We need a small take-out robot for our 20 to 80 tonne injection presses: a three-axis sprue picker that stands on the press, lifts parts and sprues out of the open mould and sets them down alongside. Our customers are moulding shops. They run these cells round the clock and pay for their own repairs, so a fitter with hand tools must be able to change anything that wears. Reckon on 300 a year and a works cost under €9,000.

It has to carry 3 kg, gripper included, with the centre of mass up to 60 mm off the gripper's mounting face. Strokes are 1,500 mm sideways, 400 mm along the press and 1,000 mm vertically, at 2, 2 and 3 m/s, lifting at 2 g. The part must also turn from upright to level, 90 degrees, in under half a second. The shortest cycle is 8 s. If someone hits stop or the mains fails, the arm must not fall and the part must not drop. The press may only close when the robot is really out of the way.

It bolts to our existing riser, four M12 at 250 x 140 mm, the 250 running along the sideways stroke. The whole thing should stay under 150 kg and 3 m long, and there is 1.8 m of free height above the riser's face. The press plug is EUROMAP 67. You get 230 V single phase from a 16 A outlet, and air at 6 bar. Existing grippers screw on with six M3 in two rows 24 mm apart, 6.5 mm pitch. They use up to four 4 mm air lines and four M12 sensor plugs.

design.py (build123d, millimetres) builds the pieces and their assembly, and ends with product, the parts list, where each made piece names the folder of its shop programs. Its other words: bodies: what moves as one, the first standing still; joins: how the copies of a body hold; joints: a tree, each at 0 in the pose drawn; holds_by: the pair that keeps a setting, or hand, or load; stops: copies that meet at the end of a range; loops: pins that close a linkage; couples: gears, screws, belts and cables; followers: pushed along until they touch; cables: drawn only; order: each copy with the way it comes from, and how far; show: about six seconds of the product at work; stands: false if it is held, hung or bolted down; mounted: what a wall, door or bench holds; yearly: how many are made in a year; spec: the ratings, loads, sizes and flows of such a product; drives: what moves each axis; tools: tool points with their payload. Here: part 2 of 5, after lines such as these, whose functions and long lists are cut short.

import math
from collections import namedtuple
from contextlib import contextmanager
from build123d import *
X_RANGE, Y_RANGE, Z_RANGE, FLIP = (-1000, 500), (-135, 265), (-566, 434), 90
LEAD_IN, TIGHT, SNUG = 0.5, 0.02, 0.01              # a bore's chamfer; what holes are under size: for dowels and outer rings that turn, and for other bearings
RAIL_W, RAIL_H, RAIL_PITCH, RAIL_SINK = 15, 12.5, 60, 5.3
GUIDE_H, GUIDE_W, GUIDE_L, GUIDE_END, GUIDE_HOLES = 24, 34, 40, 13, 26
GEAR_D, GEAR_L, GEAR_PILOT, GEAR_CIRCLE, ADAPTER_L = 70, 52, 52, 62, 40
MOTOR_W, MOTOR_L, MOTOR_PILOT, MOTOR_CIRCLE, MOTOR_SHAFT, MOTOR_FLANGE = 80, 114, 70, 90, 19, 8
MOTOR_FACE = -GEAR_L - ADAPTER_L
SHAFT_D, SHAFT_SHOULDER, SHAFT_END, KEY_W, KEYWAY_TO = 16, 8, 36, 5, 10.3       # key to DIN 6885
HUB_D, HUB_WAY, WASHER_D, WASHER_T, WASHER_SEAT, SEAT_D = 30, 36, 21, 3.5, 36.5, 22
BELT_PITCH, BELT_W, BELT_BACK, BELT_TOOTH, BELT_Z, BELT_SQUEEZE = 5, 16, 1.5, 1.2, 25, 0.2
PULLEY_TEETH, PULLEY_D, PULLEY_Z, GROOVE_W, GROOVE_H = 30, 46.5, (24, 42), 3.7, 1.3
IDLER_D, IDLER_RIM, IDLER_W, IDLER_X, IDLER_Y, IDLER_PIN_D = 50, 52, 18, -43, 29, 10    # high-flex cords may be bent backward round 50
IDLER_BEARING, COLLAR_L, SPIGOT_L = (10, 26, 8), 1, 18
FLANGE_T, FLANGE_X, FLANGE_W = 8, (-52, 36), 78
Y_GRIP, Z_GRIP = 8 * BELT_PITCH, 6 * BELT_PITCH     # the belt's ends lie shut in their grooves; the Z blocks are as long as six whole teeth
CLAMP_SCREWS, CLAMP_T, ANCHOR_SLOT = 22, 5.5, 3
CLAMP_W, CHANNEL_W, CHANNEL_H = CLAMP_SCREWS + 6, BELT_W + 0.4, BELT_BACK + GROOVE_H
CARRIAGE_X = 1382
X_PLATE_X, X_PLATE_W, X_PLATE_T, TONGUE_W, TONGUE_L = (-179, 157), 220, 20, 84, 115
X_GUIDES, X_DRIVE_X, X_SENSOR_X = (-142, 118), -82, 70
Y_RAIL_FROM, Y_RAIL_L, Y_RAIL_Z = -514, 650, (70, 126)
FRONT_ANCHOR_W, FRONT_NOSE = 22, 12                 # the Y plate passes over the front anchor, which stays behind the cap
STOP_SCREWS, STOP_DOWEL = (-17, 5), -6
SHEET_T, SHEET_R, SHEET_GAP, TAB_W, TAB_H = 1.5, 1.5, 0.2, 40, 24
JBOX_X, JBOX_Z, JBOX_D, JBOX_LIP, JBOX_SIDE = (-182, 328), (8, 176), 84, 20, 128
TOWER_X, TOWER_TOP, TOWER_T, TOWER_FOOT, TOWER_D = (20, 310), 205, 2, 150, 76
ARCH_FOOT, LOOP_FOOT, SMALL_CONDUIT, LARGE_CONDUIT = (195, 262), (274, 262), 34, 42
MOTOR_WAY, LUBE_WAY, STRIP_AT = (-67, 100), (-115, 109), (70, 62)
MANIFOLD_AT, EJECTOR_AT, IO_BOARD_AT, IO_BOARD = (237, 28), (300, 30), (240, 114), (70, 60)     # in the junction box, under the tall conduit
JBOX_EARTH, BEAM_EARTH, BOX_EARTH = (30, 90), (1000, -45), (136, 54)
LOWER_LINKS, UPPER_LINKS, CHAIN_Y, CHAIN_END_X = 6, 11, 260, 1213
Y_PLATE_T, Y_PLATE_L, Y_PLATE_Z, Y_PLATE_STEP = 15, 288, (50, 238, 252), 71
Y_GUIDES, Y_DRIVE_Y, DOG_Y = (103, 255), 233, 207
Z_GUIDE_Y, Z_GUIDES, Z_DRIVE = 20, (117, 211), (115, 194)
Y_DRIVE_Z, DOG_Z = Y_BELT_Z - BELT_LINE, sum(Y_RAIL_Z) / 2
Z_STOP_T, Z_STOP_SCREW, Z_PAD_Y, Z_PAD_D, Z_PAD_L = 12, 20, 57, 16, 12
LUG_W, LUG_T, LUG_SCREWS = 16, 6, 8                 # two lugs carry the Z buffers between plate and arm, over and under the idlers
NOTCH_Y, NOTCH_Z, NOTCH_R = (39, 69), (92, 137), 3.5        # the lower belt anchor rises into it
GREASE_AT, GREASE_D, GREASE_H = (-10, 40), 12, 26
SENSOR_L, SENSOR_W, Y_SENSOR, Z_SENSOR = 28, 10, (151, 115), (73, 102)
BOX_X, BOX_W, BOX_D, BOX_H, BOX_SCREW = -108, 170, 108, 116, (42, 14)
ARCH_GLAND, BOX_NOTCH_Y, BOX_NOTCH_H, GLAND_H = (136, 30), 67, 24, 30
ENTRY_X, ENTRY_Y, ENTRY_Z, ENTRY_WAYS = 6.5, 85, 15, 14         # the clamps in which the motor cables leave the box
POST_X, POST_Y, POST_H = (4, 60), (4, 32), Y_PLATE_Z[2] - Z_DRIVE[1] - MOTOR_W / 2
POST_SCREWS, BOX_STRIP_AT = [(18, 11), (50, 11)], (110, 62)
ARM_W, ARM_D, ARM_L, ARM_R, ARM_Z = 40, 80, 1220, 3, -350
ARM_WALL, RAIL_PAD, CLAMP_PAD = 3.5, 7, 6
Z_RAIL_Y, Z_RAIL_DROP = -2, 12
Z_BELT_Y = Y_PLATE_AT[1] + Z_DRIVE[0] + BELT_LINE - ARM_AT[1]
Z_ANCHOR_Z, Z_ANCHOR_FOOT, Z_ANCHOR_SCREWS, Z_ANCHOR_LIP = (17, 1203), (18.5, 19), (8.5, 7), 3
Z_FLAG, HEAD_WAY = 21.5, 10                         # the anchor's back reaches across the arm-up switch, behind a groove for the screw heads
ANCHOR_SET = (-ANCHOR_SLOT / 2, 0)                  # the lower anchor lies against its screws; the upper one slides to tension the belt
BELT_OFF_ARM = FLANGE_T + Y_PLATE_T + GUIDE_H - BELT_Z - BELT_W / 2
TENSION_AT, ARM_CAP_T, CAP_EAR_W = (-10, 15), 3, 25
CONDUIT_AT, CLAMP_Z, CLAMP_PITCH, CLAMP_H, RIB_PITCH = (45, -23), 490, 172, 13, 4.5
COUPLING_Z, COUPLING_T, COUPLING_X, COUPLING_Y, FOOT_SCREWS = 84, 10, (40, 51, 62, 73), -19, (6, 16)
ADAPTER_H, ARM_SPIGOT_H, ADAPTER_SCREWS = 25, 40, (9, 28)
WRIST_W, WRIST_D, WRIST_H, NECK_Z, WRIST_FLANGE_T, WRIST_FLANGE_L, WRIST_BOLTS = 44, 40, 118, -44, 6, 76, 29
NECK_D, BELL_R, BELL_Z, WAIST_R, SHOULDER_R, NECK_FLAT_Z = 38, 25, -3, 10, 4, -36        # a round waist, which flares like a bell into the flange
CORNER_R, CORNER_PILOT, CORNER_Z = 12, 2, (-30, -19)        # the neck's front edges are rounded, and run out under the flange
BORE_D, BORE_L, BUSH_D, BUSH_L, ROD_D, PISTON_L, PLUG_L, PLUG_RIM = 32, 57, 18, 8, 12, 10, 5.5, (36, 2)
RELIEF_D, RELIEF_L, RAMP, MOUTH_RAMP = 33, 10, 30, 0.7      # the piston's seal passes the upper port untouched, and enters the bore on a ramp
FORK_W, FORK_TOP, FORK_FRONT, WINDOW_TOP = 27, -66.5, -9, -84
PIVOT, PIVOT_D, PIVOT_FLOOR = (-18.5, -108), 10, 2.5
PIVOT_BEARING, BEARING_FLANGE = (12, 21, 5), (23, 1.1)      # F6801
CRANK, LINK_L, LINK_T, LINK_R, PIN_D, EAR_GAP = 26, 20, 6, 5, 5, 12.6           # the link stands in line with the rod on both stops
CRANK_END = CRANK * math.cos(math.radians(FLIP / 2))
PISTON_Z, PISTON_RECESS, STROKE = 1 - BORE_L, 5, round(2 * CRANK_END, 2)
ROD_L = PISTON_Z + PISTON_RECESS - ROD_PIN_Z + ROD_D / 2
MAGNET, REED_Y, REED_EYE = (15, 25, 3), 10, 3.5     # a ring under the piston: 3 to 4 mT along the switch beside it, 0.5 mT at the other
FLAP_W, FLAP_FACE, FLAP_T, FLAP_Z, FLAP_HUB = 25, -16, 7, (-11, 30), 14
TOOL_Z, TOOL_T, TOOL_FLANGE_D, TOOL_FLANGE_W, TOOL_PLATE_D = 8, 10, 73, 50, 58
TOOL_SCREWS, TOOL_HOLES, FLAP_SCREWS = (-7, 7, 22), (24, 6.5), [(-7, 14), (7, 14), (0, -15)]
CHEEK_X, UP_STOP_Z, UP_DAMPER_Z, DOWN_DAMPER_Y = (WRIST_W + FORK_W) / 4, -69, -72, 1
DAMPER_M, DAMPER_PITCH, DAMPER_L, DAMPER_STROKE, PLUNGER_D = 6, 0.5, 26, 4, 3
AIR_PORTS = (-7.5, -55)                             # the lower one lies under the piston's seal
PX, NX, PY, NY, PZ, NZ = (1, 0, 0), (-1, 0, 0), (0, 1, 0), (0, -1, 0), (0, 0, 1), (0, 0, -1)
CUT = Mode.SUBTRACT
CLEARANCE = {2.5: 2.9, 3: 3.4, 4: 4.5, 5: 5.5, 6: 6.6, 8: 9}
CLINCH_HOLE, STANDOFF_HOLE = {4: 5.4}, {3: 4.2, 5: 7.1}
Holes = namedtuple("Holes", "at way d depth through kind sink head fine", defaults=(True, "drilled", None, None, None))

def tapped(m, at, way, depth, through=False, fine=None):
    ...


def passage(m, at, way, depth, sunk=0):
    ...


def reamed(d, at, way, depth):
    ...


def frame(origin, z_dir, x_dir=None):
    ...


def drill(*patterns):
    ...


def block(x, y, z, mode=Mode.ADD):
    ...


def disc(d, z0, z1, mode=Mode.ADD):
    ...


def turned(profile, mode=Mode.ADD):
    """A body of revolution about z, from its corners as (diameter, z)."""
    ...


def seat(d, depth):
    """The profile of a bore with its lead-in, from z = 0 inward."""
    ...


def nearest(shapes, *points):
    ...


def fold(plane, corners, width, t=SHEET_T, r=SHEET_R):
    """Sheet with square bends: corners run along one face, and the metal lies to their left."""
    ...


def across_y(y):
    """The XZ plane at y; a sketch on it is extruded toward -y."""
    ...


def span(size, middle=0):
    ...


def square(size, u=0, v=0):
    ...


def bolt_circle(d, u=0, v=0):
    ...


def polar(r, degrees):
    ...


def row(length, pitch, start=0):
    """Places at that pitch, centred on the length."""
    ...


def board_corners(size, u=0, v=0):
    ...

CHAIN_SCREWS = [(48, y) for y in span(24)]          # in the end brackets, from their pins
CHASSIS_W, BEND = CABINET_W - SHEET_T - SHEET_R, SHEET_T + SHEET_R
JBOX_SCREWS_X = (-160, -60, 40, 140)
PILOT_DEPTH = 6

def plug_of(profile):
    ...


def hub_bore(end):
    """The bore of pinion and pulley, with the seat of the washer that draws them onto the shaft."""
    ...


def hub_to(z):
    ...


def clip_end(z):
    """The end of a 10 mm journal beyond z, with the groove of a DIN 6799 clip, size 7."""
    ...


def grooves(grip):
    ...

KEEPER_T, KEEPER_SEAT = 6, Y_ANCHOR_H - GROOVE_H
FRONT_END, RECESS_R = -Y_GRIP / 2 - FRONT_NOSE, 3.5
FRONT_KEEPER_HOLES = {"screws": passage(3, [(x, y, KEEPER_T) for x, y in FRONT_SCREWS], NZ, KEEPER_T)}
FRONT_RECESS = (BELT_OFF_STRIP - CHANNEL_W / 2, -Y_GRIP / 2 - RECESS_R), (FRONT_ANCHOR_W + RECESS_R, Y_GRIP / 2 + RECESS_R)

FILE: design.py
def make_front_keeper():
    (x0, y0), (x1, y1) = FRONT_RECESS
    with BuildPart() as keeper:
        block((0, FRONT_ANCHOR_W), (FRONT_END, Y_GRIP / 2), (0, KEEPER_T))
        with BuildSketch(), Locations((x0, y0)):
            RectangleRounded(x1 - x0, y1 - y0, RECESS_R, align=Align.MIN)
        extrude(amount=CHANNEL_H, mode=CUT)
        drill(*FRONT_KEEPER_HOLES.values())
    return keeper.part


JBOX_IN = (JBOX_X[0] + SHEET_T + SHEET_GAP, JBOX_X[1] - SHEET_T - SHEET_GAP)
JBOX_COVER_SCREWS = [(x, z) for x in (JBOX_X[0] + 40, JBOX_X[1] - 40) for z in (JBOX_Z[0] + 12, JBOX_Z[1] - 12)]
TOWER_SCREWS = [(x, TOWER_FOOT + 11) for x in (TOWER_X[0] + 50, TOWER_X[1] - 20)]
GROMMET_D, LEAD_GROMMET_D, GLAND_HOLE = 34, 7, {32: 32.5, 40: 40.5}
MANIFOLD_SCREWS, EJECTOR_SCREWS = [(x, 11) for x in span(32, MANIFOLD_AT[0] - 3)], [(EJECTOR_AT[0], y) for y in span(36, EJECTOR_AT[1])]


def in_jbox_front(d, places):
    return Holes([(x, SHEET_T, z) for x, z in places], NY, d, SHEET_T)


JBOX_HOLES = {
    "carriage": in_jbox_front(CLEARANCE[5], [(x, GUIDE_H + X_PLATE_T / 2) for x in JBOX_SCREWS_X]),
    "tower": in_jbox_front(CLINCH_HOLE[4], TOWER_SCREWS),
    "terminals": in_jbox_front(CLINCH_HOLE[4], [(x, STRIP_AT[1]) for x in span(70, STRIP_AT[0] + 40)]),
    "earth": Holes([(JBOX_EARTH[0], 0, JBOX_EARTH[1])], PY, 4, SHEET_T),
    "motor cables": in_jbox_front(GROMMET_D, [MOTOR_WAY]),
    "lubricator lead": in_jbox_front(12.3, [LUBE_WAY]),
    "sensor lead": in_jbox_front(LEAD_GROMMET_D, [(X_SENSOR_X, GUIDE_H - SENSOR_W / 2)]),
    "conduits": Holes([(x, y - X_PLATE_W, JBOX_Z[1]) for x, y in (ARCH_FOOT, LOOP_FOOT)], NZ, GROMMET_D, SHEET_T),
    "board": Holes([(x, 0, z) for x, z in board_corners(IO_BOARD, *IO_BOARD_AT)], PY, STANDOFF_HOLE[3], SHEET_T),
    "manifold": passage(4, [(x, y, JBOX_Z[0]) for x, y in MANIFOLD_SCREWS], PZ, SHEET_T),
    "ejector": passage(3, [(x, y, JBOX_Z[0]) for x, y in EJECTOR_SCREWS], PZ, SHEET_T),
    "chain": passage(4, [(CHAIN_END_X - CARRIAGE_X + x, CHAIN_Y - X_PLATE_W + y, JBOX_Z[1]) for x, y in CHAIN_SCREWS], NZ, SHEET_T),
    "cover": Holes([(x, JBOX_D - SHEET_T, z) for x, z in JBOX_COVER_SCREWS], PY, CLINCH_HOLE[4], SHEET_T),
}


def make_junction_box():                            # y from the carriage plate's back edge
    low, high = JBOX_Z
    with BuildPart() as box:
        fold(Plane.YZ.offset(JBOX_IN[0]), [(JBOX_D, high - JBOX_LIP), (JBOX_D, high), (0, high), (0, low), (JBOX_D, low), (JBOX_D, low + JBOX_LIP)], JBOX_IN[1] - JBOX_IN[0])
        drill(*JBOX_HOLES.values())
    return box.part


JBOX_BACK = JBOX_D + SHEET_T
JBOX_COVER_HOLES = passage(4, [(x, JBOX_BACK, z) for x, z in JBOX_COVER_SCREWS], NY, SHEET_T)


def make_junction_cover():
    left, right = JBOX_X[0] - SHEET_R, JBOX_X[1] + SHEET_R
    with BuildPart() as cover:
        fold(Plane.XY.offset(JBOX_Z[0]), [(right, 0), (right, JBOX_BACK), (left, JBOX_BACK), (left, 0)], JBOX_Z[1] - JBOX_Z[0])
        block((left, left + BEND), (0, JBOX_BACK), (JBOX_SIDE, JBOX_Z[1]), CUT)     # the chain comes in over this side
        drill(JBOX_COVER_HOLES)
    return cover.part


TOWER_HOLES = {
    "screws": passage(4, [(x, -TOWER_T, z) for x, z in TOWER_SCREWS], PY, TOWER_T),
    **{f"gland M{m}": Holes([(x, y - X_PLATE_W, TOWER_TOP)], NZ, GLAND_HOLE[m], TOWER_T) for m, (x, y) in ((32, ARCH_FOOT), (40, LOOP_FOOT))},
}


def make_conduit_bracket():
    with BuildPart() as bracket:
        fold(Plane.YZ.offset(TOWER_X[0]), [(TOWER_D, TOWER_TOP), (-TOWER_T, TOWER_TOP), (-TOWER_T, TOWER_FOOT)], TOWER_X[1] - TOWER_X[0], TOWER_T, TOWER_T)
        with BuildSketch(Plane.XZ):
            Polygon((TOWER_X[0], TOWER_TOP - 8), (TOWER_X[0], TOWER_FOOT), (TOWER_X[0] + 27, TOWER_FOOT), align=None)
        extrude(amount=TOWER_T, mode=CUT)
        fillet(bracket.edges().filter_by(Axis.Z).group_by(Axis.Y)[-1], 6)
        drill(*TOWER_HOLES.values())
    return bracket.part


# ---------------------------------------------------------------- Y carriage
IDLERS = [(IDLER_X, y) for y in span(2 * IDLER_Y)]
LUG_SCREWS_AT, BOX_SCREWS_Y = [(Y_PLATE_T / 2, y) for y in span(LUG_SCREWS, Z_PAD_Y)], (17, 92)


def from_left(places):
    return [(0, y, z) for y, z in places]


def from_right(places):
    return [(Y_PLATE_T, y, z) for y, z in places]


Y_PLATE_HOLES = {
    "Z blocks": passage(4, from_left([at for z in Z_GUIDES for at in square(GUIDE_HOLES, Z_GUIDE_Y, z)]), PX, Y_PLATE_T, 7.5),
    "Y blocks": passage(4, from_right([at for y in Y_GUIDES for z in Y_RAIL_Z for at in square(GUIDE_HOLES, y, z)]), NX, Y_PLATE_T, 7.5),
    "Z gearbox": passage(5, from_right(bolt_circle(GEAR_CIRCLE, *Z_DRIVE)), NX, Y_PLATE_T, 5.5),
    "Y gearbox": passage(5, from_left(bolt_circle(GEAR_CIRCLE, Y_DRIVE_Y, Y_DRIVE_Z)), PX, Y_PLATE_T, 5.5),
    "Z idlers": reamed(IDLER_PIN_D, from_right([(Z_DRIVE[0] + u, Z_DRIVE[1] + v) for u, v in IDLERS]), NX, Y_PLATE_T),
    "Y idlers": reamed(IDLER_PIN_D, from_left([(Y_DRIVE_Y + v, Y_DRIVE_Z + u) for u, v in IDLERS]), PX, Y_PLATE_T),
    "dog": tapped(6, from_right([(DOG_Y + y, DOG_Z) for y in STOP_SCREWS]), NX, Y_PLATE_T, True),
    "dog dowel": reamed(6, from_right([(DOG_Y + STOP_DOWEL, DOG_Z)]), NX, Y_PLATE_T),
    "sensors": tapped(3, from_right([(y, Y_SENSOR[1]) for y in span(SENSOR_L / 2, Y_SENSOR[0])] + [(Z_SENSOR[0], z) for z in span(SENSOR_L / 2, Z_SENSOR[1])]), NX, Y_PLATE_T, True),
    "lead way": Holes(from_right([Y_SENSOR]), NX, 4.5, Y_PLATE_T),
    "grease way": tapped(5, from_left([(Z_GUIDE_Y, Z_GUIDES[1])]), PX, Y_PLATE_T, True),
    "Z stop": tapped(5, [(Y_PLATE_T / 2, Z_STOP_SCREW, Y_PLATE_Z[1])], NZ, 9),
    "upper lug": tapped(4, [(x, y, Y_PLATE_Z[1]) for x, y in LUG_SCREWS_AT], NZ, 9),
    "lower lug": tapped(4, [(x, y, NOTCH_Z[1]) for x, y in LUG_SCREWS_AT], PZ, 10),
    "box": tapped(5, [(Y_PLATE_T / 2, Y_PLATE_STEP + y, Y_PLATE_Z[2]) for y in BOX_SCREWS_Y], NZ, 11),
}


def make_y_plate():
    (low, step, high), (front, back), (tongue, roof) = Y_PLATE_Z, NOTCH_Y, NOTCH_Z
    with BuildPart() as plate:
        with BuildSketch(Plane.YZ) as outline:
            Polygon((0, tongue), (front, tongue), (front, roof), (back, roof), (back, low), (Y_PLATE_L, low), (Y_PLATE_L, high),
                    (Y_PLATE_STEP + 6, high), (Y_PLATE_STEP + 6, step), (0, step), align=None)
            fillet(nearest(outline.vertices(), (Y_PLATE_STEP + 6, step), (Y_PLATE_L, high)), 7)
            fillet(nearest(outline.vertices(), (front, roof), (back, roof)), NOTCH_R)
            chamfer(nearest(outline.vertices(), (0, tongue), (back, low), (0, step), (Y_PLATE_L, low)), 2)
            with Locations(Z_DRIVE, (Y_DRIVE_Y, Y_DRIVE_Z)):
                Circle(HUB_WAY / 2, mode=CUT)
        extrude(amount=Y_PLATE_T)
        drill(*Y_PLATE_HOLES.values())
    return plate.part


FLANGE_HOLES = {
    "gearbox": passage(5, [(x, y, 0) for x, y in bolt_circle(GEAR_CIRCLE)], PZ, FLANGE_T),
    "idler screws": passage(6, [(x, y, 0) for x, y in IDLERS], PZ, FLANGE_T),
}
FLANGE_SEAT_DEPTH = SPIGOT_L - Y_PLATE_T + 1


def make_drive_flange():
    with BuildPart() as flange:
        block(FLANGE_X, span(FLANGE_W), (0, FLANGE_T))
        fillet(flange.edges().filter_by(Axis.Z), 8)
        disc(HUB_WAY, 0, FLANGE_T, CUT)
        turned(seat(GEAR_PILOT, PILOT_DEPTH), CUT)
        with Locations(*[frame((x, y, FLANGE_T), NZ) for x, y in IDLERS]):      # the idler pins locate it
            add(plug_of(seat(IDLER_PIN_D, FLANGE_SEAT_DEPTH)), mode=CUT)
        drill(*FLANGE_HOLES.values())
    return flange.part


def pulley_outline():
    """The section of AT5 pulley bar, with a groove on +x."""
    tip, floor = PULLEY_D / 2, PULLEY_D / 2 - GROOVE_H
    top, bottom = math.degrees(math.asin(GROOVE_W / 2 / tip)), math.degrees(math.asin(1.3 / floor))
    return [polar(r, 360 * k / PULLEY_TEETH + a) for k in range(PULLEY_TEETH) for r, a in ((tip, -top), (floor, -bottom), (floor, bottom), (tip, top))]


def make_pulley():
    with BuildPart() as pulley:
        turned(hub_to(PULLEY_Z[0]))
        with BuildSketch(Plane.XY.offset(PULLEY_Z[0])):
            Polygon(*pulley_outline(), align=None)
        extrude(amount=PULLEY_Z[1] - PULLEY_Z[0])
        turned(hub_bore(PULLEY_Z[1]), CUT)
        block((0, KEYWAY_TO), span(KEY_W), (0, WASHER_SEAT), CUT)
    return pulley.part


IDLER_CHEEK, IDLER_SHOULDER, IDLER_SEAT = 0.8, 23, IDLER_BEARING[1] - TIGHT      # seats N7, for bearings 6000 with C3 clearance
IDLER_HALF = [(IDLER_SHOULDER, IDLER_BEARING[2]), (IDLER_SEAT, IDLER_BEARING[2]), (IDLER_SEAT, LEAD_IN), (IDLER_SEAT + 2 * LEAD_IN, 0), (IDLER_RIM, 0), (IDLER_RIM, IDLER_CHEEK), (IDLER_D, IDLER_CHEEK)]


def make_idler():
    with BuildPart() as idler:
        turned(IDLER_HALF + [(d, IDLER_W - z) for d, z in reversed(IDLER_HALF)])
    return idler.part


IDLER_PIN = [(0, -SPIGOT_L), (IDLER_PIN_D - 2 * LEAD_IN, -SPIGOT_L), (IDLER_PIN_D - 0.02, LEAD_IN - SPIGOT_L), (IDLER_PIN_D - 0.02, 0), (13.5, 0), (13.5, COLLAR_L), (IDLER_PIN_D, COLLAR_L), *clip_end(COLLAR_L + IDLER_W + 0.05)]
IDLER_PIN_HOLES = {"screw": tapped(6, [(0, 0, -SPIGOT_L)], PZ, 13)}


def make_idler_pin():
    with BuildPart() as pin:
        turned(IDLER_PIN)
        drill(*IDLER_PIN_HOLES.values())
    return pin.part


Z_STOP_HOLES = {
    "screw": passage(5, [(Y_PLATE_T / 2, Z_STOP_SCREW, Z_STOP_T)], NZ, Z_STOP_T),
    "lug": passage(4, [(x, y, Z_STOP_T) for x, y in LUG_SCREWS_AT], NZ, Z_STOP_T),
    "grease stick": tapped(8, [(*GREASE_AT, Z_STOP_T)], NZ, Z_STOP_T, True),
}


def make_z_stop():                                  # raises the upper buffer's lug over the idler, and carries the grease stick
    front, back, left = Z_STOP_SCREW - 8, Z_PAD_Y + 11, GREASE_AT[0] - 9
    with BuildPart() as stop:
        with BuildSketch() as outline:
            Polygon((0, front), (Y_PLATE_T, front), (Y_PLATE_T, back), (left, back), (left, GREASE_AT[1] - 9), (0, GREASE_AT[1] - 9), align=None)
            fillet(outline.vertices(), 3)
        extrude(amount=Z_STOP_T)
        drill(*Z_STOP_HOLES.values())
    return stop.part


Z_PAD_X = Y_PLATE_T + GUIDE_H / 2
LUG_HOLES = {
    "screws": passage(4, [(Y_PLATE_T / 2, y, LUG_T) for y in span(LUG_SCREWS)], NZ, LUG_T),
    "buffer": tapped(5, [(Z_PAD_X, 0, LUG_T)], NZ, LUG_T, True),
}


def make_buffer_lug():                              # its buffer catches a belt anchor at the end of the stroke
    with BuildPart() as lug:
        block((0, Z_PAD_X + Z_PAD_D / 2), span(LUG_W), (0, LUG_T))
        drill(*LUG_HOLES.values())
    return lug.part


BOX_IN = SHEET_T + SHEET_GAP
ENTRY_SCREWS = span(24)
BOX_HOLES = {
    "cable entries": passage(3, [(x, ENTRY_Y + y, 0) for x in (ENTRY_X, BOX_W - ENTRY_X) for y in ENTRY_SCREWS], PZ, SHEET_T),
    "carriage": passage(5, [(Y_PLATE_T / 2 - BOX_X, y, SHEET_T) for y in BOX_SCREWS_Y], NZ, SHEET_T),
    "post": passage(4, [(x, y, SHEET_T) for x, y in POST_SCREWS], NZ, SHEET_T),
    "sensor leads": Holes([(142, Y_SENSOR[0] - Y_PLATE_STEP, 0), (150, 12, 0)], PZ, LEAD_GROMMET_D, SHEET_T),
    "earth": Holes([(*BOX_EARTH, 0)], PZ, 4, SHEET_T),
    "gland": Holes([(*ARCH_GLAND, BOX_H)], NZ, GLAND_HOLE[32], SHEET_T),
    "terminals": Holes([(x, BOX_D - SHEET_T, BOX_STRIP_AT[1]) for x in span(70, BOX_STRIP_AT[0])], PY, CLINCH_HOLE[4], SHEET_T),
    "left tab": Holes([(BOX_IN + SHEET_T, *BOX_SCREW)], NX, CLINCH_HOLE[4], SHEET_T),
    "right tab": Holes([(BOX_W - BOX_IN - SHEET_T, *BOX_SCREW)], PX, CLINCH_HOLE[4], SHEET_T),
}


def make_terminal_box():                            # from its lower left front corner
    left, right, front = BOX_IN, BOX_W - BOX_IN, BOX_IN + SHEET_R / 2
    with BuildPart() as box:
        fold(Plane.YZ.offset(left), [(front, 0), (BOX_D, 0), (BOX_D, BOX_H), (front, BOX_H)], right - left)
        for side in ((left, left + BEND + 1), (right - BEND - 1, right)):      # bend reliefs
            block(side, span(TAB_W + 4, BOX_SCREW[0]), (0, SHEET_T), CUT)
        fold(across_y(BOX_SCREW[0] + TAB_W / 2), [(left, TAB_H), (left, 0), (right, 0), (right, TAB_H)], TAB_W)
        drill(*BOX_HOLES.values())
    return box.part


BOX_COVER_HOLES = {"left": passage(4, [(0, *BOX_SCREW)], PX, SHEET_T), "right": passage(4, [(BOX_W, *BOX_SCREW)], NX, SHEET_T)}


def make_terminal_cover():
    with BuildPart() as cover:
        fold(Plane.XY, [(0, BOX_D), (0, 0), (BOX_W, 0), (BOX_W, BOX_D)], BOX_H)
        with BuildSketch(Plane.YZ), Locations((BOX_D, 0)):      # open downward, so that it lifts off over the motor cables
            RectangleRounded(2 * (BOX_D - BOX_NOTCH_Y), 2 * BOX_NOTCH_H, 1)
        extrude(amount=BOX_W, mode=CUT)
        drill(*BOX_COVER_HOLES.values())
    return cover.part


POST_HOLES = {"screws": tapped(4, [(x, y, 0) for x, y in POST_SCREWS], NZ, 13)}


def make_box_post():                                # the terminal box rests on the Z gearbox with it
    with BuildPart() as post:
        block(POST_X, POST_Y, (-POST_H, 0))
        drill(*POST_HOLES.values())
    return post.part


# ---------------------------------------------------------------- arm
ARM_CAP_SCREWS = [(RAIL_PAD / 2 - ARM_W / 2, 14), (ARM_W / 2 - CLAMP_PAD / 2, -14)]
CLAMPS_Z = [CLAMP_Z + k * CLAMP_PITCH for k in range(4)]
ARM_HOLES = {
    "rail": tapped(4, [(-ARM_W / 2, Z_RAIL_Y, z) for z in row(ARM_L, RAIL_PITCH)], PX, RAIL_PAD, True),
    "belt anchors": tapped(4, [(-ARM_W / 2, Z_BELT_Y + Z_ANCHOR_SCREWS[0], z) for at, by in zip(Z_ANCHOR_Z, ANCHOR_SET) for z in span(2 * Z_ANCHOR_SCREWS[1], at + by)], PX, RAIL_PAD, True),
    "clamps": tapped(4, [(ARM_W / 2, y, z) for z in (*CLAMPS_Z, COUPLING_Z + COUPLING_T / 2) for y in FOOT_SCREWS], NX, CLAMP_PAD, True),
    "adapter front": passage(6, [(0, -ARM_D / 2, z) for z in ADAPTER_SCREWS], PY, ARM_WALL),
    "adapter back": passage(6, [(0, ARM_D / 2, z) for z in ADAPTER_SCREWS], NY, ARM_WALL),
    "cap": tapped(3, [(x, y, ARM_L) for x, y in ARM_CAP_SCREWS], NZ, 9),
}


def arm_section():
    """A hollow extrusion, thickened where the rail and the clamps are screwed on."""
    x, y = ARM_W / 2 - ARM_WALL, ARM_D / 2 - ARM_WALL
    rail, clamp = RAIL_PAD - ARM_W / 2, ARM_W / 2 - CLAMP_PAD
    with BuildSketch() as room:
        Polygon((-x, -y), (x, -y), (x, -25), (clamp, -21), (clamp, 20), (x, 24), (x, y), (rail, y), (rail, -9), (-x, -14), align=None)
        fillet(room.vertices(), 1.5)
    with BuildSketch() as section:
        RectangleRounded(ARM_W, ARM_D, ARM_R)
        add(room.sketch, mode=CUT)
    return section.sketch


def make_arm_profile():
    section = arm_section()
    with BuildPart() as arm:
        extrude(section, ARM_L, PZ)
        drill(*ARM_HOLES.values())
    return arm.part


EAR_AT = (TENSION_AT[0] - ARM_W / 2, Z_BELT_Y + TENSION_AT[1])
ARM_CAP_HOLES = {
    "screws": passage(3, [(x, y, ARM_CAP_T) for x, y in ARM_CAP_SCREWS], NZ, ARM_CAP_T),
    "tension screw": passage(4, [(*EAR_AT, ARM_CAP_T)], NZ, ARM_CAP_T),
}


def make_arm_cap():                                 # its ear carries the screw that tensions the Z belt
    x, y, nose, tip, back = ARM_W / 2 + 1.5, ARM_D / 2, ARM_W / 2 - 1, EAR_AT[0] - 5, EAR_AT[1] + 5
    with BuildPart() as cap:
        with BuildSketch() as outline:
            Polygon((-x, 0), (-nose, 1 - y), (nose, 1 - y), (x, -y / 2), (x, back), (tip, back), (tip, back - CAP_EAR_W), (-x, back - CAP_EAR_W), align=None)
            fillet(outline.vertices(), 2)
        extrude(amount=ARM_CAP_T)
        drill(*ARM_CAP_HOLES.values())
    return cap.part


Z_ANCHOR_W = BELT_OFF_ARM + CLAMP_W / 2
Z_ANCHOR_HOLES = {
    "inner clamp screw": passage(3, [(CLAMP_SCREWS / 2 - BELT_OFF_ARM, Z_ANCHOR_FOOT[1], 0)], NY, Z_ANCHOR_FOOT[1] + CHANNEL_H),
    "outer clamp screw": passage(3, [(-CLAMP_SCREWS / 2 - BELT_OFF_ARM, Z_ANCHOR_LIP, 0)], NY, Z_ANCHOR_LIP + CHANNEL_H),
    "tension screw": tapped(4, [(*TENSION_AT, Z_GRIP / 2)], NZ, 14),
}
Z_ANCHOR_SEATS = passage(4, [(-Z_ANCHOR_FOOT[0], Z_ANCHOR_SCREWS[0], z) for z in span(2 * Z_ANCHOR_SCREWS[1])], PX, Z_ANCHOR_FOOT[0])


def make_z_anchor():                                # from the arm's face and the belt's back
    with BuildPart() as anchor:
        block((-Z_ANCHOR_W, 0), (-CHANNEL_H, Z_ANCHOR_FOOT[1]), span(Z_GRIP))
        block((-Z_ANCHOR_W, -Z_FLAG), (Z_ANCHOR_LIP, Z_ANCHOR_FOOT[1]), span(Z_GRIP), CUT)      # room for the screw heads
        block((-Z_FLAG, -Z_ANCHOR_FOOT[0]), (Z_ANCHOR_LIP, Z_ANCHOR_LIP + HEAD_WAY), span(Z_GRIP), CUT)
        block(span(CHANNEL_W, -BELT_OFF_ARM), (-CHANNEL_H, 0), span(Z_GRIP), CUT)       # the clamp is screwed onto the lands beside the belt
        with BuildSketch(Plane.YZ), Locations(*[at[1:] for at in Z_ANCHOR_SEATS.at]):
            SlotCenterToCenter(ANCHOR_SLOT, Z_ANCHOR_SEATS.d, rotation=90)
        extrude(amount=-Z_ANCHOR_SEATS.depth, mode=CUT)
        drill(*Z_ANCHOR_HOLES.values())
    return anchor.part


CLAMP_BASE, CLAMP_X = CLAMP_T - GROOVE_H, (-CLAMP_W / 2, CLAMP_W / 2 - 0.3)
CLAMP_HOLES = {"screws": tapped(3, [(x, 0, CLAMP_BASE) for x in span(CLAMP_SCREWS)], NZ, CLAMP_BASE, True)}


def make_belt_clamp():                              # grips the teeth of the Z belt
    with BuildPart() as clamp:
        block(CLAMP_X, span(Z_GRIP), (0, CLAMP_BASE))
        block(span(BELT_W), span(Z_GRIP), (CLAMP_BASE, CLAMP_T))
        for y in grooves(Z_GRIP):                   # square grooves for the belt's teeth
            block(span(BELT_W), span(GROOVE_W, y), (CLAMP_BASE, CLAMP_T), CUT)
        drill(*CLAMP_HOLES.values())
    return clamp.part


FOOT_THICK = 6
COUPLING_HOLES = {
    "ports": tapped(5, [(x, COUPLING_Y, COUPLING_T) for x in COUPLING_X], NZ, COUPLING_T, True),
    "screws": passage(4, [(ARM_W / 2 + FOOT_THICK, y, COUPLING_T / 2) for y in FOOT_SCREWS], NX, FOOT_THICK),
}


def make_coupling_bracket():
    face, tip, (front, back), end = ARM_W / 2, COUPLING_X[-1] + 8, span(18, COUPLING_Y), FOOT_SCREWS[1] + 6
    with BuildPart() as bracket:
        with BuildSketch() as outline:
            Polygon((face, front), (tip, front), (tip, back), (face + FOOT_THICK, back), (face + FOOT_THICK, end), (face, end), align=None)
            fillet(nearest(outline.vertices(), (face + FOOT_THICK, back)), 6)
            fillet(outline.vertices().group_by(Axis.X)[-1], 2)
        extrude(amount=COUPLING_T)
        drill(*COUPLING_HOLES.values())
    return bracket.part


# ---------------------------------------------------------------- wrist
SPIGOT_X, SPIGOT_D = (RAIL_PAD - ARM_W / 2 + 0.2, ARM_W / 2 - CLAMP_PAD - 0.2), ARM_D - 2 * ARM_WALL - 0.4
ADAPTER_HOLES = {
    "front": tapped(6, [(0, -SPIGOT_D / 2, z) for z in ADAPTER_SCREWS], PY, 14),
    "back": tapped(6, [(0, SPIGOT_D / 2, z) for z in ADAPTER_SCREWS], NY, 14),
    "wrist": tapped(6, [(0, y, -ADAPTER_H) for y in span(2 * WRIST_BOLTS)], PZ, 13),
}


def make_wrist_adapter():
    with BuildPart() as adapter:
        with BuildSketch():
            RectangleRounded(ARM_W, ARM_D, ARM_R)
        extrude(amount=-ADAPTER_H)
        with BuildSketch(), Locations((sum(SPIGOT_X) / 2, 0)):
            RectangleRounded(SPIGOT_X[1] - SPIGOT_X[0], SPIGOT_D, 3)
        extrude(amount=ARM_SPIGOT_H)
        chamfer(adapter.edges().group_by(Axis.Z)[-1], 1)
        with Locations((0, 0, -ADAPTER_H)):
            add(plug_of(seat(*PLUG_RIM)), mode=CUT)
        drill(*ADAPTER_HOLES.values())
    return adapter.part


WRIST_COVER_T, WRIST_COVER_Z, LUG_R = 2, (-WRIST_H, -52), WRIST_H + PIVOT[1]
WRIST_COVER_SCREWS = [(x, z) for x in span(2 * CHEEK_X) for z in (-62, -110)]
REED_Z = [PISTON_Z + MAGNET[2] / 2 + rise + REED_EYE for rise in (STROKE, 0)]
WRIST_HOLES = {
    "front bolt": passage(6, [(0, -WRIST_BOLTS, -WRIST_FLANGE_T)], PZ, WRIST_FLANGE_T),
    "back bolt": passage(6, [(0, WRIST_BOLTS, -WRIST_FLANGE_T)], PZ, WRIST_FLANGE_T),
    "rod way": Holes([(0, 0, -BORE_L - BUSH_L)], NZ, ROD_D + 1, -FORK_TOP - BORE_L - BUSH_L),
    "upper port": tapped(5, [(ARM_W / 2, 0, AIR_PORTS[0])], NX, 5, True),
    "lower port": tapped(5, [(WRIST_W / 2, 0, AIR_PORTS[1])], NX, 7),
    "upper switch": tapped(2.5, [(ARM_W / 2, REED_Y, REED_Z[0])], NX, 4),
    "lower switch": tapped(2.5, [(WRIST_W / 2, REED_Y, REED_Z[1])], NX, 4),
    "pivot screw": passage(5, [(-WRIST_W / 2, *PIVOT)], PX, PIVOT_FLOOR),
    "upright stop": tapped(4, [(0, -WRIST_D / 2, UP_STOP_Z)], PY, WRIST_D / 2 + FORK_FRONT, True),
    "upright damper": tapped(DAMPER_M, [(CHEEK_X, -WRIST_D / 2, UP_DAMPER_Z)], PY, 14, fine=DAMPER_PITCH),
    "level dampers": tapped(DAMPER_M, [(x, DOWN_DAMPER_Y, -WRIST_H) for x in span(2 * CHEEK_X)], PZ, 22, fine=DAMPER_PITCH),
    "cover": tapped(3, [(x, WRIST_D / 2, z) for x, z in WRIST_COVER_SCREWS], NY, 7),
}
WRIST_POCKETS = {                                   # from the back: their x and z, floor and corner radius
    "fork": (span(FORK_W), (-WRIST_H - 7, FORK_TOP), FORK_FRONT, 5.5),
    "window": (span(FORK_W), (-WRIST_H - 7, WINDOW_TOP), PIVOT[0] - LUG_R, 5.5),
    "bolt pocket": (span(18), (NECK_FLAT_Z, -WRIST_FLANGE_T), WRIST_BOLTS - 6, 3.5),
}

def round_the_neck():
    """What the lathe takes off between flange and lower block, as (radius, z)."""
    waist = NECK_D / 2
    with BuildSketch() as waste:
        with Locations((waist, NECK_Z)):
            Rectangle(WRIST_FLANGE_L / 2, -WRIST_FLANGE_T - NECK_Z, align=Align.MIN)
        with Locations((waist, BELL_Z)):
            Circle(BELL_R, mode=CUT)
        fillet(nearest(waste.vertices(), (waist, BELL_Z - BELL_R)), WAIST_R)
        fillet(nearest(waste.vertices(), (waist, NECK_Z)), SHOULDER_R)
    return waste.sketch


CORNER_D = 2 * CORNER_R + CORNER_PILOT
CORNERS = [(x, CORNER_R - WRIST_D / 2) for x in span(ARM_W + CORNER_PILOT)]


def off_the_corner():
    """What a rounding cutter, standing along y, takes off an upright edge."""
    with BuildPart() as shape:
        with BuildSketch(Plane.XY.offset(CORNER_Z[1])) as half:
            Rectangle(CORNER_D / 2, CORNER_R, align=(Align.MIN, Align.MAX))
            with Locations((CORNER_D / 2, 0)):
                Circle(CORNER_R, mode=CUT)
        revolve(half.sketch, Axis((0, 0, CORNER_Z[1]), PY))
        extrude(half.sketch, CORNER_Z[1] - CORNER_Z[0], NZ)
        mirror(about=Plane.YZ)
    return shape.part


def wrist_side():
    half, reach = WRIST_D / 2, WRIST_FLANGE_L / 2
    with BuildSketch() as side:
        Polygon((-reach, 0), (-reach, -WRIST_FLANGE_T), (-half, -WRIST_FLANGE_T), (-half, PIVOT[1]), (PIVOT[0], -WRIST_H), (half, -WRIST_H),
                (half, NECK_FLAT_Z), (reach, NECK_FLAT_Z), (reach, 0), align=None)
        with Locations(PIVOT):
            Circle(LUG_R)
        fillet(nearest(side.vertices(), (half, NECK_FLAT_Z), (-half, PIVOT[1] + LUG_R)), 8)
    return side.sketch


def ramp(size):
    return size / math.tan(math.radians(RAMP))


CYLINDER = [(0, 0), (RELIEF_D + 2 * MOUTH_RAMP, 0), (RELIEF_D, ramp(MOUTH_RAMP)), (RELIEF_D, RELIEF_L), (BORE_D, RELIEF_L + ramp((RELIEF_D - BORE_D) / 2)), (BORE_D, BORE_L), (0, BORE_L)]


def make_wrist_body():
    side, waste, corner_cut, reach = wrist_side(), round_the_neck(), off_the_corner(), WRIST_FLANGE_L / 2
    with BuildPart() as body:
        extrude(Plane.YZ.offset(-WRIST_W / 2) * side, WRIST_W, PX)
        for x in span(ARM_W + WRIST_W):
            block(span(WRIST_W, x), span(WRIST_FLANGE_L), (NECK_FLAT_Z, 0), CUT)
        with Locations(*CORNERS):
            add(corner_cut, mode=CUT)
        revolve(Plane.XZ * waste, Axis.Z, mode=CUT)
        with Locations(frame((0, 0, 0), NZ)):
            add(plug_of(CYLINDER), mode=CUT)
        with Locations(frame((0, 0, -BORE_L), NZ)):
            add(plug_of(seat(BUSH_D, BUSH_L)), mode=CUT)
        for x, z, floor, corner in WRIST_POCKETS.values():
            with BuildSketch(across_y(reach)), Locations((sum(x) / 2, sum(z) / 2)):
                RectangleRounded(x[1] - x[0], z[1] - z[0], corner)
            extrude(amount=reach - floor, mode=CUT)
        with Locations(frame((WRIST_W / 2, *PIVOT), NX)):
            add(plug_of(seat(PIVOT_D, WRIST_W - PIVOT_FLOOR)), mode=CUT)
        drill(*WRIST_HOLES.values())
    return body.part


WRIST_COVER_HOLES = passage(3, [(x, WRIST_COVER_T, z) for x, z in WRIST_COVER_SCREWS], NY, WRIST_COVER_T)


def make_wrist_cover():
    with BuildPart() as cover:
        block(span(WRIST_W), (0, WRIST_COVER_T), WRIST_COVER_Z)
        fillet(cover.edges().filter_by(Axis.Y), 3)
        drill(WRIST_COVER_HOLES)
    return cover.part


SEAL_CORD, SEAL_GROOVE_W, PLUG_GROOVE_D, PISTON_GROOVE_D = 2.5, 3.3, 29, 27.6       # the plug's ring is squeezed 20%, the sliding one 12%
GUIDE_RING, GUIDE_RING_Z, PISTON_SEAL_Z = (29, BORE_D, 3), 1, 6.8


def grooved(d, floor, sides):
    return [(d, sides[0]), (floor, sides[0]), (floor, sides[1]), (d, sides[1])]


PLUG_D, PISTON_D = RELIEF_D - 0.05, BORE_D - 0.4    # only the guide ring touches the bore
CYLINDER_PLUG = [(0, -PLUG_L), (PLUG_D - 0.6, -PLUG_L), (PLUG_D, 0.3 - PLUG_L), *grooved(PLUG_D, PLUG_GROOVE_D, span(SEAL_GROOVE_W, -PLUG_L / 2)),
                 (PLUG_D, 0), (PLUG_RIM[0] - 0.05, 0), (PLUG_RIM[0] - 0.05, PLUG_RIM[1]), (0, PLUG_RIM[1])]


def make_cylinder_plug():
    with BuildPart() as plug:
        turned(CYLINDER_PLUG)
    return plug.part


MAGNET_SEAT, PISTON_SINK, RING_GROOVE = MAGNET[1] + 0.1, 13.5, (GUIDE_RING_Z, GUIDE_RING_Z + GUIDE_RING[2] + 0.1)
PISTON = [(MAGNET_SEAT, 0), (PISTON_D - 0.6, 0), (PISTON_D, 0.3), *grooved(PISTON_D, GUIDE_RING[0], RING_GROOVE), *grooved(PISTON_D, PISTON_GROOVE_D, span(SEAL_GROOVE_W, PISTON_SEAL_Z)),
          (PISTON_D, PISTON_L - LEAD_IN), (PISTON_D - 2 * LEAD_IN, PISTON_L), (PISTON_SINK, PISTON_L), (CLEARANCE[6], PISTON_L - (PISTON_SINK - CLEARANCE[6]) / 2),
          (CLEARANCE[6], PISTON_RECESS), (ROD_D, PISTON_RECESS), (ROD_D, MAGNET[2]), (MAGNET_SEAT, MAGNET[2])]


def make_piston():
    with BuildPart() as piston:
        turned(PISTON)
    return piston.part


ROD_SHANK, ROD_SLOT = ROD_D - 0.06, (LINK_T + 0.2, 12)      # its plain end goes through the seal, on a ramp; the fork stays below it
PISTON_ROD = [(0, 0), (ROD_SHANK - 2 * LEAD_IN, 0), (ROD_SHANK, LEAD_IN), (ROD_SHANK, ROD_L - ramp(LEAD_IN)), (ROD_SHANK - 2 * LEAD_IN, ROD_L), (0, ROD_L)]
ROD_HOLES = {"screw": tapped(6, [(0, 0, ROD_L)], NZ, 14), "pin": Holes([(ROD_D / 2, 0, ROD_D / 2)], NX, PIN_D - TIGHT, ROD_D, kind="cross pin")}


def make_piston_rod():
    with BuildPart() as rod:
        turned(PISTON_ROD)
        block(span(ROD_SLOT[0]), span(ROD_D), (0, ROD_SLOT[1]), CUT)
        drill(*ROD_HOLES.values())
    return rod.part


ROD_GROOVE = (14.6, 2.1)                            # for an O-ring 12 x 1.5, squeezed 11%
ROD_BUSH = [(ROD_D, 0), (BUSH_D - 0.6, 0), (BUSH_D + 0.04, 1), (BUSH_D + 0.04, BUSH_L), (ROD_D + 2 * LEAD_IN, BUSH_L), (ROD_D, BUSH_L - LEAD_IN),
            *[(d, BUSH_L / 2 + side * ROD_GROOVE[1] / 2) for d, side in ((ROD_D, 1), (ROD_GROOVE[0], 1), (ROD_GROOVE[0], -1), (ROD_D, -1))]]


def make_rod_bush():
    with BuildPart() as bush:
        turned(ROD_BUSH)
    return bush.part


LINK_HOLES = {"pins": reamed(PIN_D + 0.05, [(x, 0, LINK_T / 2) for x in (0, LINK_L)], NZ, LINK_T)}


def make_wrist_link():
    with BuildPart() as link:
        with BuildSketch(), Locations((LINK_L / 2, 0)):
            SlotCenterToCenter(LINK_L, 2 * LINK_R)
        extrude(amount=LINK_T / 2, both=True)
        drill(*LINK_HOLES.values())
    return link.part


FLAP_WEB, CRANK_BOSS, FLAP_BORE, FLAP_RECESS = -8, 5.5, PIVOT_BEARING[1] - SNUG, BEARING_FLANGE[0] + 0.5
FLAP_HOLES = {
    "crank pin": reamed(PIN_D - TIGHT, [(FLAP_W / 2, CRANK_END, -CRANK_END)], NX, FLAP_W),
    "flange top": tapped(4, [(x, FLAP_FACE, TOOL_Z + z) for x, z in FLAP_SCREWS[:2]], PY, FLAP_T, True),
    "flange foot": tapped(4, [(x, FLAP_FACE, TOOL_Z + z) for x, z in FLAP_SCREWS[2:]], PY, FLAP_WEB - FLAP_FACE, True),
}


def make_flap():                                    # from the pivot
    lean = math.degrees(math.acos((FLAP_HUB - CRANK_BOSS) / CRANK))
    flanks = [polar(1, -FLIP / 2 + side * lean) for side in (-1, 1)]
    with BuildPart() as flap:
        with BuildSketch(Plane.YZ) as side:
            Circle(FLAP_HUB)
            with Locations((CRANK_END, -CRANK_END)):
                Circle(CRANK_BOSS)
            Polygon(*[(FLAP_HUB * u, FLAP_HUB * v) for u, v in flanks[::-1]], *[(CRANK_END + CRANK_BOSS * u, CRANK_BOSS * v - CRANK_END) for u, v in flanks], align=None)
            Polygon((FLAP_FACE, FLAP_Z[0]), (0, FLAP_Z[0]), (0, FLAP_HUB), (FLAP_FACE + FLAP_T, FLAP_HUB), (FLAP_FACE + FLAP_T, FLAP_Z[1]), (FLAP_FACE, FLAP_Z[1]), align=None)
            fillet(nearest(side.vertices(), (FLAP_FACE + FLAP_T, FLAP_HUB), (FLAP_WEB, FLAP_Z[0])), 4.5)
        extrude(amount=FLAP_W / 2, both=True)
        block(span(EAR_GAP), (FLAP_WEB, 2 * CRANK), span(4 * CRANK), CUT)
        with Locations(frame((FLAP_W / 2, 0, 0), NX), frame((-FLAP_W / 2, 0, 0), PX)):
            disc(FLAP_RECESS, 0, BEARING_FLANGE[1], CUT)
            with Locations((0, 0, BEARING_FLANGE[1])):
                add(plug_of(seat(FLAP_BORE, FLAP_W / 2)), mode=CUT)
        drill(*FLAP_HOLES.values())
    return flap.part


PIVOT_L, PIVOT_SHANK = WRIST_W - PIVOT_FLOOR, PIVOT_D - 0.02    # it slides through the spacers
PIVOT_PIN = [(0, 0), (PIVOT_SHANK - 2 * LEAD_IN, 0), (PIVOT_SHANK, LEAD_IN), (PIVOT_SHANK, PIVOT_L - LEAD_IN), (PIVOT_SHANK - 2 * LEAD_IN, PIVOT_L), (0, PIVOT_L)]
PIVOT_HOLES = {"screw": tapped(5, [(0, 0, 0)], PZ, 10)}


def make_pivot_pin():
    with BuildPart() as pin:
        turned(PIVOT_PIN)
        drill(*PIVOT_HOLES.values())
    return pin.part


SPACER_T, SLEEVE_D, SLEEVE_L = (FORK_W - FLAP_W) / 2 - 0.03, PIVOT_BEARING[0] + SNUG, PIVOT_BEARING[2]
PIVOT_SPACER = [(PIVOT_D, -SLEEVE_L), (SLEEVE_D - 0.6, -SLEEVE_L), (SLEEVE_D, 0.3 - SLEEVE_L), (SLEEVE_D, 0), (14.6, 0), (14.6, SPACER_T), (PIVOT_D + 0.6, SPACER_T), (PIVOT_D, SPACER_T - 0.3)]


def make_pivot_spacer():                            # pressed into the bearing's inner ring, and bears on that only
    with BuildPart() as spacer:
        turned(PIVOT_SPACER)
    return spacer.part


TOOL_FLANGE_HOLES = {
    "flap": passage(4, [(x, y, TOOL_T) for x, y in FLAP_SCREWS], NZ, TOOL_T, 4.5),
    "tool plate": tapped(4, [(0, y, TOOL_T) for y in TOOL_SCREWS], NZ, TOOL_T, True),
    "dowel": reamed(3 - TIGHT, [(0, 0, TOOL_T)], NZ, TOOL_T),
    "lock pins": Holes([(0, y, TOOL_T) for y in span(64)], NZ, 5, 5, False),        # blind, so that the upright stop bears on solid metal
}


def make_tool_flange():
    with BuildPart() as flange:
        with BuildSketch():
            Circle(TOOL_FLANGE_D / 2)
            Rectangle(TOOL_FLANGE_W, TOOL_FLANGE_D + 1, mode=Mode.INTERSECT)
        extrude(amount=TOOL_T)
        drill(*TOOL_FLANGE_HOLES.values())
    return flange.part


TOOL_PLATE = [(0, 0), (TOOL_PLATE_D, 0), (TOOL_PLATE_D, TOOL_T - LEAD_IN), (TOOL_PLATE_D - 2 * LEAD_IN, TOOL_T), (0, TOOL_T)]
TOOL_PLATE_HOLES = {
    "screws": passage(4, [(0, y, TOOL_T) for y in TOOL_SCREWS], NZ, TOOL_T, 4),
    "dowel": reamed(3, [(0, 0, TOOL_T)], NZ, TOOL_T),
    "gripper": tapped(3, [(x, k * TOOL_HOLES[1], TOOL_T) for x in span(TOOL_HOLES[0]) for k in (-1, 0, 1)], NZ, TOOL_T, True),
}


def make_tool_plate():
    with BuildPart() as plate:
        turned(TOOL_PLATE)
        drill(*TOOL_PLATE_HOLES.values())
    return plate.part


# ---------------------------------------------------------------- bought: fasteners, bearings and seals
HEADS = {"Cap": "ISO4762", "Button": "ISO7380", "Countersunk": "ISO10642", "Hexagon": "ISO4017"}
CAP_HEAD, BUTTON_HEAD = {2.5: 4.5, 3: 5.5, 4: 7, 5: 8.5, 6: 10, 8: 13}, {3: 5.7, 4: 7.6, 5: 9.5, 6: 10.5, 8: 14}
HEX_KEY = {2.5: 2, 3: 2, 4: 2.5, 5: 3, 6: 4, 8: 5}


def hexagon(across, z0, z1, mode=Mode.ADD):
    with BuildSketch(Plane.XY.offset(z0)) as section:
        RegularPolygon(across / 2, 6, major_radius=False)
    extrude(section.sketch, z1 - z0, PZ, mode=mode)


def make_screw(head, m, length):
    shank = [(0, -length), (0.77 * m, -length), (m, 0.12 * m - length)]
    top = {"Cap": m, "Button": 0.55 * m, "Countersunk": 0, "Hexagon": 0.7 * m}[head]
    with BuildPart() as screw:
        if head == "Cap":
            turned([*shank, (m, 0), (CAP_HEAD[m], 0), (CAP_HEAD[m], 0.9 * m), (0.9 * CAP_HEAD[m], top), (0, top)])
        elif head == "Button":
            d = BUTTON_HEAD[m]
            turned([*shank, (m, 0), (d, 0), (d, 0.15 * top), (0.9 * d, 0.4 * top), (0.42 * d, top), (0, top)])
        elif head == "Countersunk":
            turned([*shank, (m, -0.62 * m), (2.24 * m, 0), (0, 0)])
        else:
            turned([*shank, (m, 0), (0, 0)])
            hexagon(1.75 * m, 0, top)
        if head != "Hexagon":
            hexagon(HEX_KEY[m], top - 0.4 * m, top, CUT)
    return screw.part


def make_nut(m, across, height):
    with BuildPart() as nut:
        hexagon(across, 0, height)
        disc(m, 0, height, CUT)
    return nut.part


def make_dowel(d, length):
    return plug_of([(0, 0), (0.8 * d, 0), (d, 0.1 * d), (d, length - 0.1 * d), (0.8 * d, length), (0, length)])


def make_ring(bore, outside, height):
    return plug_of([(bore, 0), (outside, 0), (outside, height), (bore, height)])


def make_race(size, outer):
    bore, outside, width = size
    middle = bore + 0.32 * (outside - bore)
    return make_ring(middle + 0.5, outside, width) if outer else make_ring(bore, middle, width)


def make_flanged_race():
    with BuildPart() as race:
        add(make_race(PIVOT_BEARING, True))
        with Locations((0, 0, PIVOT_BEARING[2] - BEARING_FLANGE[1])):
            add(make_ring(PIVOT_BEARING[1] - 1, *BEARING_FLANGE))
    return race.part


def make_clip():
    with BuildPart() as clip:
        turned([(7, 0), (14, 0), (14, 0.9), (7, 0.9)])
        block((0, 7), span(6.1), (0, 0.9), CUT)
    return clip.part


def make_o_ring(bore, cord):
    with BuildPart() as ring:
        Torus((bore + cord) / 2, cord / 2)
    return ring.part


def make_guide_ring():
    with BuildPart() as ring:
        add(make_ring(*GUIDE_RING))
        block((-BORE_D, 0), span(1), (0, GUIDE_RING[2]), CUT)
    return ring.part


def make_clinch_nut():
    return plug_of([(4, -0.9), (CLINCH_HOLE[4], -0.9), (CLINCH_HOLE[4], 0), (7.9, 0), (7.9, 2), (4, 2)])


def make_buffer(d, length, m, stud):
    return plug_of([(0, -stud), (m, -stud), (m, 0), (d, 0), (d, 0.7 * length), (0.9 * d, 0.72 * length), (0.9 * d, length - 1), (0.8 * d, length), (0, length)])


DAMPER_BORE = 3 * DAMPER_STROKE


def make_damper():                                  # from its nose, which is also a fixed stop
    return plug_of([(PLUNGER_D + 0.05, 0), (DAMPER_M - 0.6, 0), (DAMPER_M - 0.6, -2), (DAMPER_M, -2), (DAMPER_M, -DAMPER_L), (0, -DAMPER_L), (0, -DAMPER_BORE), (PLUNGER_D + 0.05, -DAMPER_BORE)])


def make_plunger():
    return plug_of([(0, 0), (PLUNGER_D - 1, 0), (PLUNGER_D, -0.5), (PLUNGER_D, 0.5 - DAMPER_BORE), (0, 0.5 - DAMPER_BORE)])


def make_grommet(hole, wall):
    bore = max(hole - 5, 3.2)
    return plug_of([(bore, -1.5), (hole + 3, -1.5), (hole + 3, 0), (hole, 0), (hole, wall), (hole + 3, wall), (hole + 3, wall + 1.5), (bore, wall + 1.5)])


def make_earth_stud():
    return plug_of([(0, 0), (4, 0), (4, 12), (0, 12)])


def make_earth_lug():
    with BuildPart() as lug:
        disc(8, 0, 0.8)
        block(span(4), (0, 16), (0, 0.8))
        block(span(4), (9, 16), (0, 4))
        disc(4.3, 0, 0.8, CUT)
    return lug.part


def make_gland(m, bore, d, height):
    with BuildPart() as gland:
        turned([(0, -8), (m, -8), (m, 0), (0.85 * d, 0), (0.85 * d, 6), (d, 7), (d, height - 3), (0.9 * d, height), (0, height)])
        hexagon(0.92 * d, 0, 4)
        disc(bore, -8, height, CUT)
    return gland.part


# ---------------------------------------------------------------- bought: guides and drives
def rail_outline(gap=0):
    side = [(RAIL_W / 2, -gap), (RAIL_W / 2, 3), (RAIL_W / 2 - 1.8, 5), (RAIL_W / 2 - 1.8, 7.5), (RAIL_W / 2, 9.3), (RAIL_W / 2, RAIL_H - 1.5), (RAIL_W / 2 - 1.5, RAIL_H + gap)]
    return [(y + gap, z) for y, z in side] + [(-y - gap, z) for y, z in reversed(side)]


def rail_holes(length):
    return Holes([(x, 0, RAIL_H) for x in row(length, RAIL_PITCH)], NZ, CLEARANCE[4], RAIL_H, sink=(7.5, RAIL_SINK))


def make_rail(length, drop=0):
    with BuildPart() as rail:
        with BuildSketch(Plane.YZ.offset(-drop)):
            Polygon(*rail_outline(), align=None)
        extrude(amount=drop + length)
        drill(rail_holes(length))
    return rail.part


GUIDE_THREADS = tapped(4, [(x, y, GUIDE_H) for x, y in square(GUIDE_HOLES)], NZ, 6.5)


def saddle(x, width, top):
    with BuildPart() as shape:
        block(x, span(width), (4.5, top))
        chamfer(shape.edges().filter_by(Axis.X), 0.8)
        with BuildSketch(Plane.YZ.offset(x[0])):
            Polygon(*rail_outline(0.06), align=None)
        extrude(amount=x[1] - x[0], mode=CUT)
    return shape.part


def make_guide_block():
    steel = saddle(span(GUIDE_L), GUIDE_W, GUIDE_H)
    with BuildPart() as guide:
        add(steel)
        drill(GUIDE_THREADS)
    return guide.part


def make_guide_end():                               # ball return and wiper
    x = GUIDE_L / 2
    parts = saddle((x, x + GUIDE_END - 4), GUIDE_W - 1, GUIDE_H - 1), saddle((x + GUIDE_END - 4, x + GUIDE_END - 2), GUIDE_W - 3, GUIDE_H - 2)
    with BuildPart() as end:
        add(parts)
        with Locations(*[frame((x + GUIDE_END - 2, y, z), PX) for y, z in ((-12, 11), (12, 11), (0, 18))]):
            disc(4.5, 0, 2)
    return end.part


GEAR_THREADS = tapped(5, [(x, y, 0) for x, y in bolt_circle(GEAR_CIRCLE)], NZ, 12)
ADAPTER_THREADS = tapped(5, [(x, y, MOTOR_FACE) for x, y in bolt_circle(MOTOR_CIRCLE)], PZ, 14)
SUN_D, PLANETS_Z, HUB_SCREW = 12, (-46, -32), (-12.5, MOTOR_FACE + 22)


def make_gear_housing():
    with BuildPart() as housing:
        turned([(SUN_D + 0.1, -GEAR_L), (GEAR_D - 12, -GEAR_L), (GEAR_D - 12, 3 - GEAR_L), (GEAR_D, 9 - GEAR_L), (GEAR_D, 0), (GEAR_PILOT - 0.02, 0), (GEAR_PILOT - 0.02, 4.5), (GEAR_PILOT - 1, 5),
                (25.1, 5), (25.1, -24), (55, -24), (55, PLANETS_Z[0] - 0.5), (SUN_D + 0.1, PLANETS_Z[0] - 0.5)])
        drill(GEAR_THREADS)
    return housing.part


def make_gear_adapter():
    with BuildPart() as adapter:
        block(span(MOTOR_W), span(MOTOR_W), (MOTOR_FACE, -GEAR_L))
        chamfer(adapter.edges().filter_by(Axis.Z), 1.5)
        turned([(0, MOTOR_FACE), (MOTOR_PILOT, MOTOR_FACE), (MOTOR_PILOT, MOTOR_FACE + 4), (56, MOTOR_FACE + 4), (56, -GEAR_L - 3), (20, -GEAR_L - 3), (20, -GEAR_L), (0, -GEAR_L)], CUT)
        drill(ADAPTER_THREADS, Holes([(-MOTOR_W / 2, *HUB_SCREW)], PX, 7.5, 24))      # reaches the clamp screw
    return adapter.part


SHAFT_THREAD = tapped(5, [(0, 0, SHAFT_END)], NZ, 13)


def make_gear_output():                             # planet carrier and keyed shaft
    with BuildPart() as output:
        turned([(0, -31), (50, -31), (50, -24.1), (25, -24.1), (25, SHAFT_SHOULDER), (SHAFT_D - 0.01, SHAFT_SHOULDER), (SHAFT_D - 0.01, SHAFT_END - 0.5), (SHAFT_D - 1, SHAFT_END), (0, SHAFT_END)])
        with PolarLocations(16.7, 3):
            disc(21, *PLANETS_Z)
            disc(8, PLANETS_Z[1], -31)
        block((0, KEYWAY_TO - 0.3), span(KEY_W - 0.02), (SHAFT_SHOULDER + 3, SHAFT_END - 3))
        drill(SHAFT_THREAD)
    return output.part


HUB_SEAT, HUB_THREAD = passage(4, [(-19, *HUB_SCREW)], PX, 19, 13), tapped(4, [(0.5, *HUB_SCREW)], PX, 16, True)


def make_gear_input():                              # slit clamp hub and sun
    mouth, floor = MOTOR_FACE + 6, MOTOR_FACE + 31
    with BuildPart() as hub:
        turned([(MOTOR_SHAFT, mouth), (38, mouth), (38, -GEAR_L - 4), (SUN_D, -GEAR_L - 4), (SUN_D, PLANETS_Z[1]), (0, PLANETS_Z[1]), (0, floor), (MOTOR_SHAFT, floor)])
        block(span(1), (-19, 0), (mouth, floor), CUT)
        drill(HUB_SEAT, HUB_THREAD)
    return hub.part


MOTOR_BOLTS = passage(5, [(x, y, -MOTOR_FLANGE) for x, y in bolt_circle(MOTOR_CIRCLE)], PZ, MOTOR_FLANGE)
CORE_Z, CORE_D, STATOR_D, TAIL_D = (-74, -24), 42, 72, 12
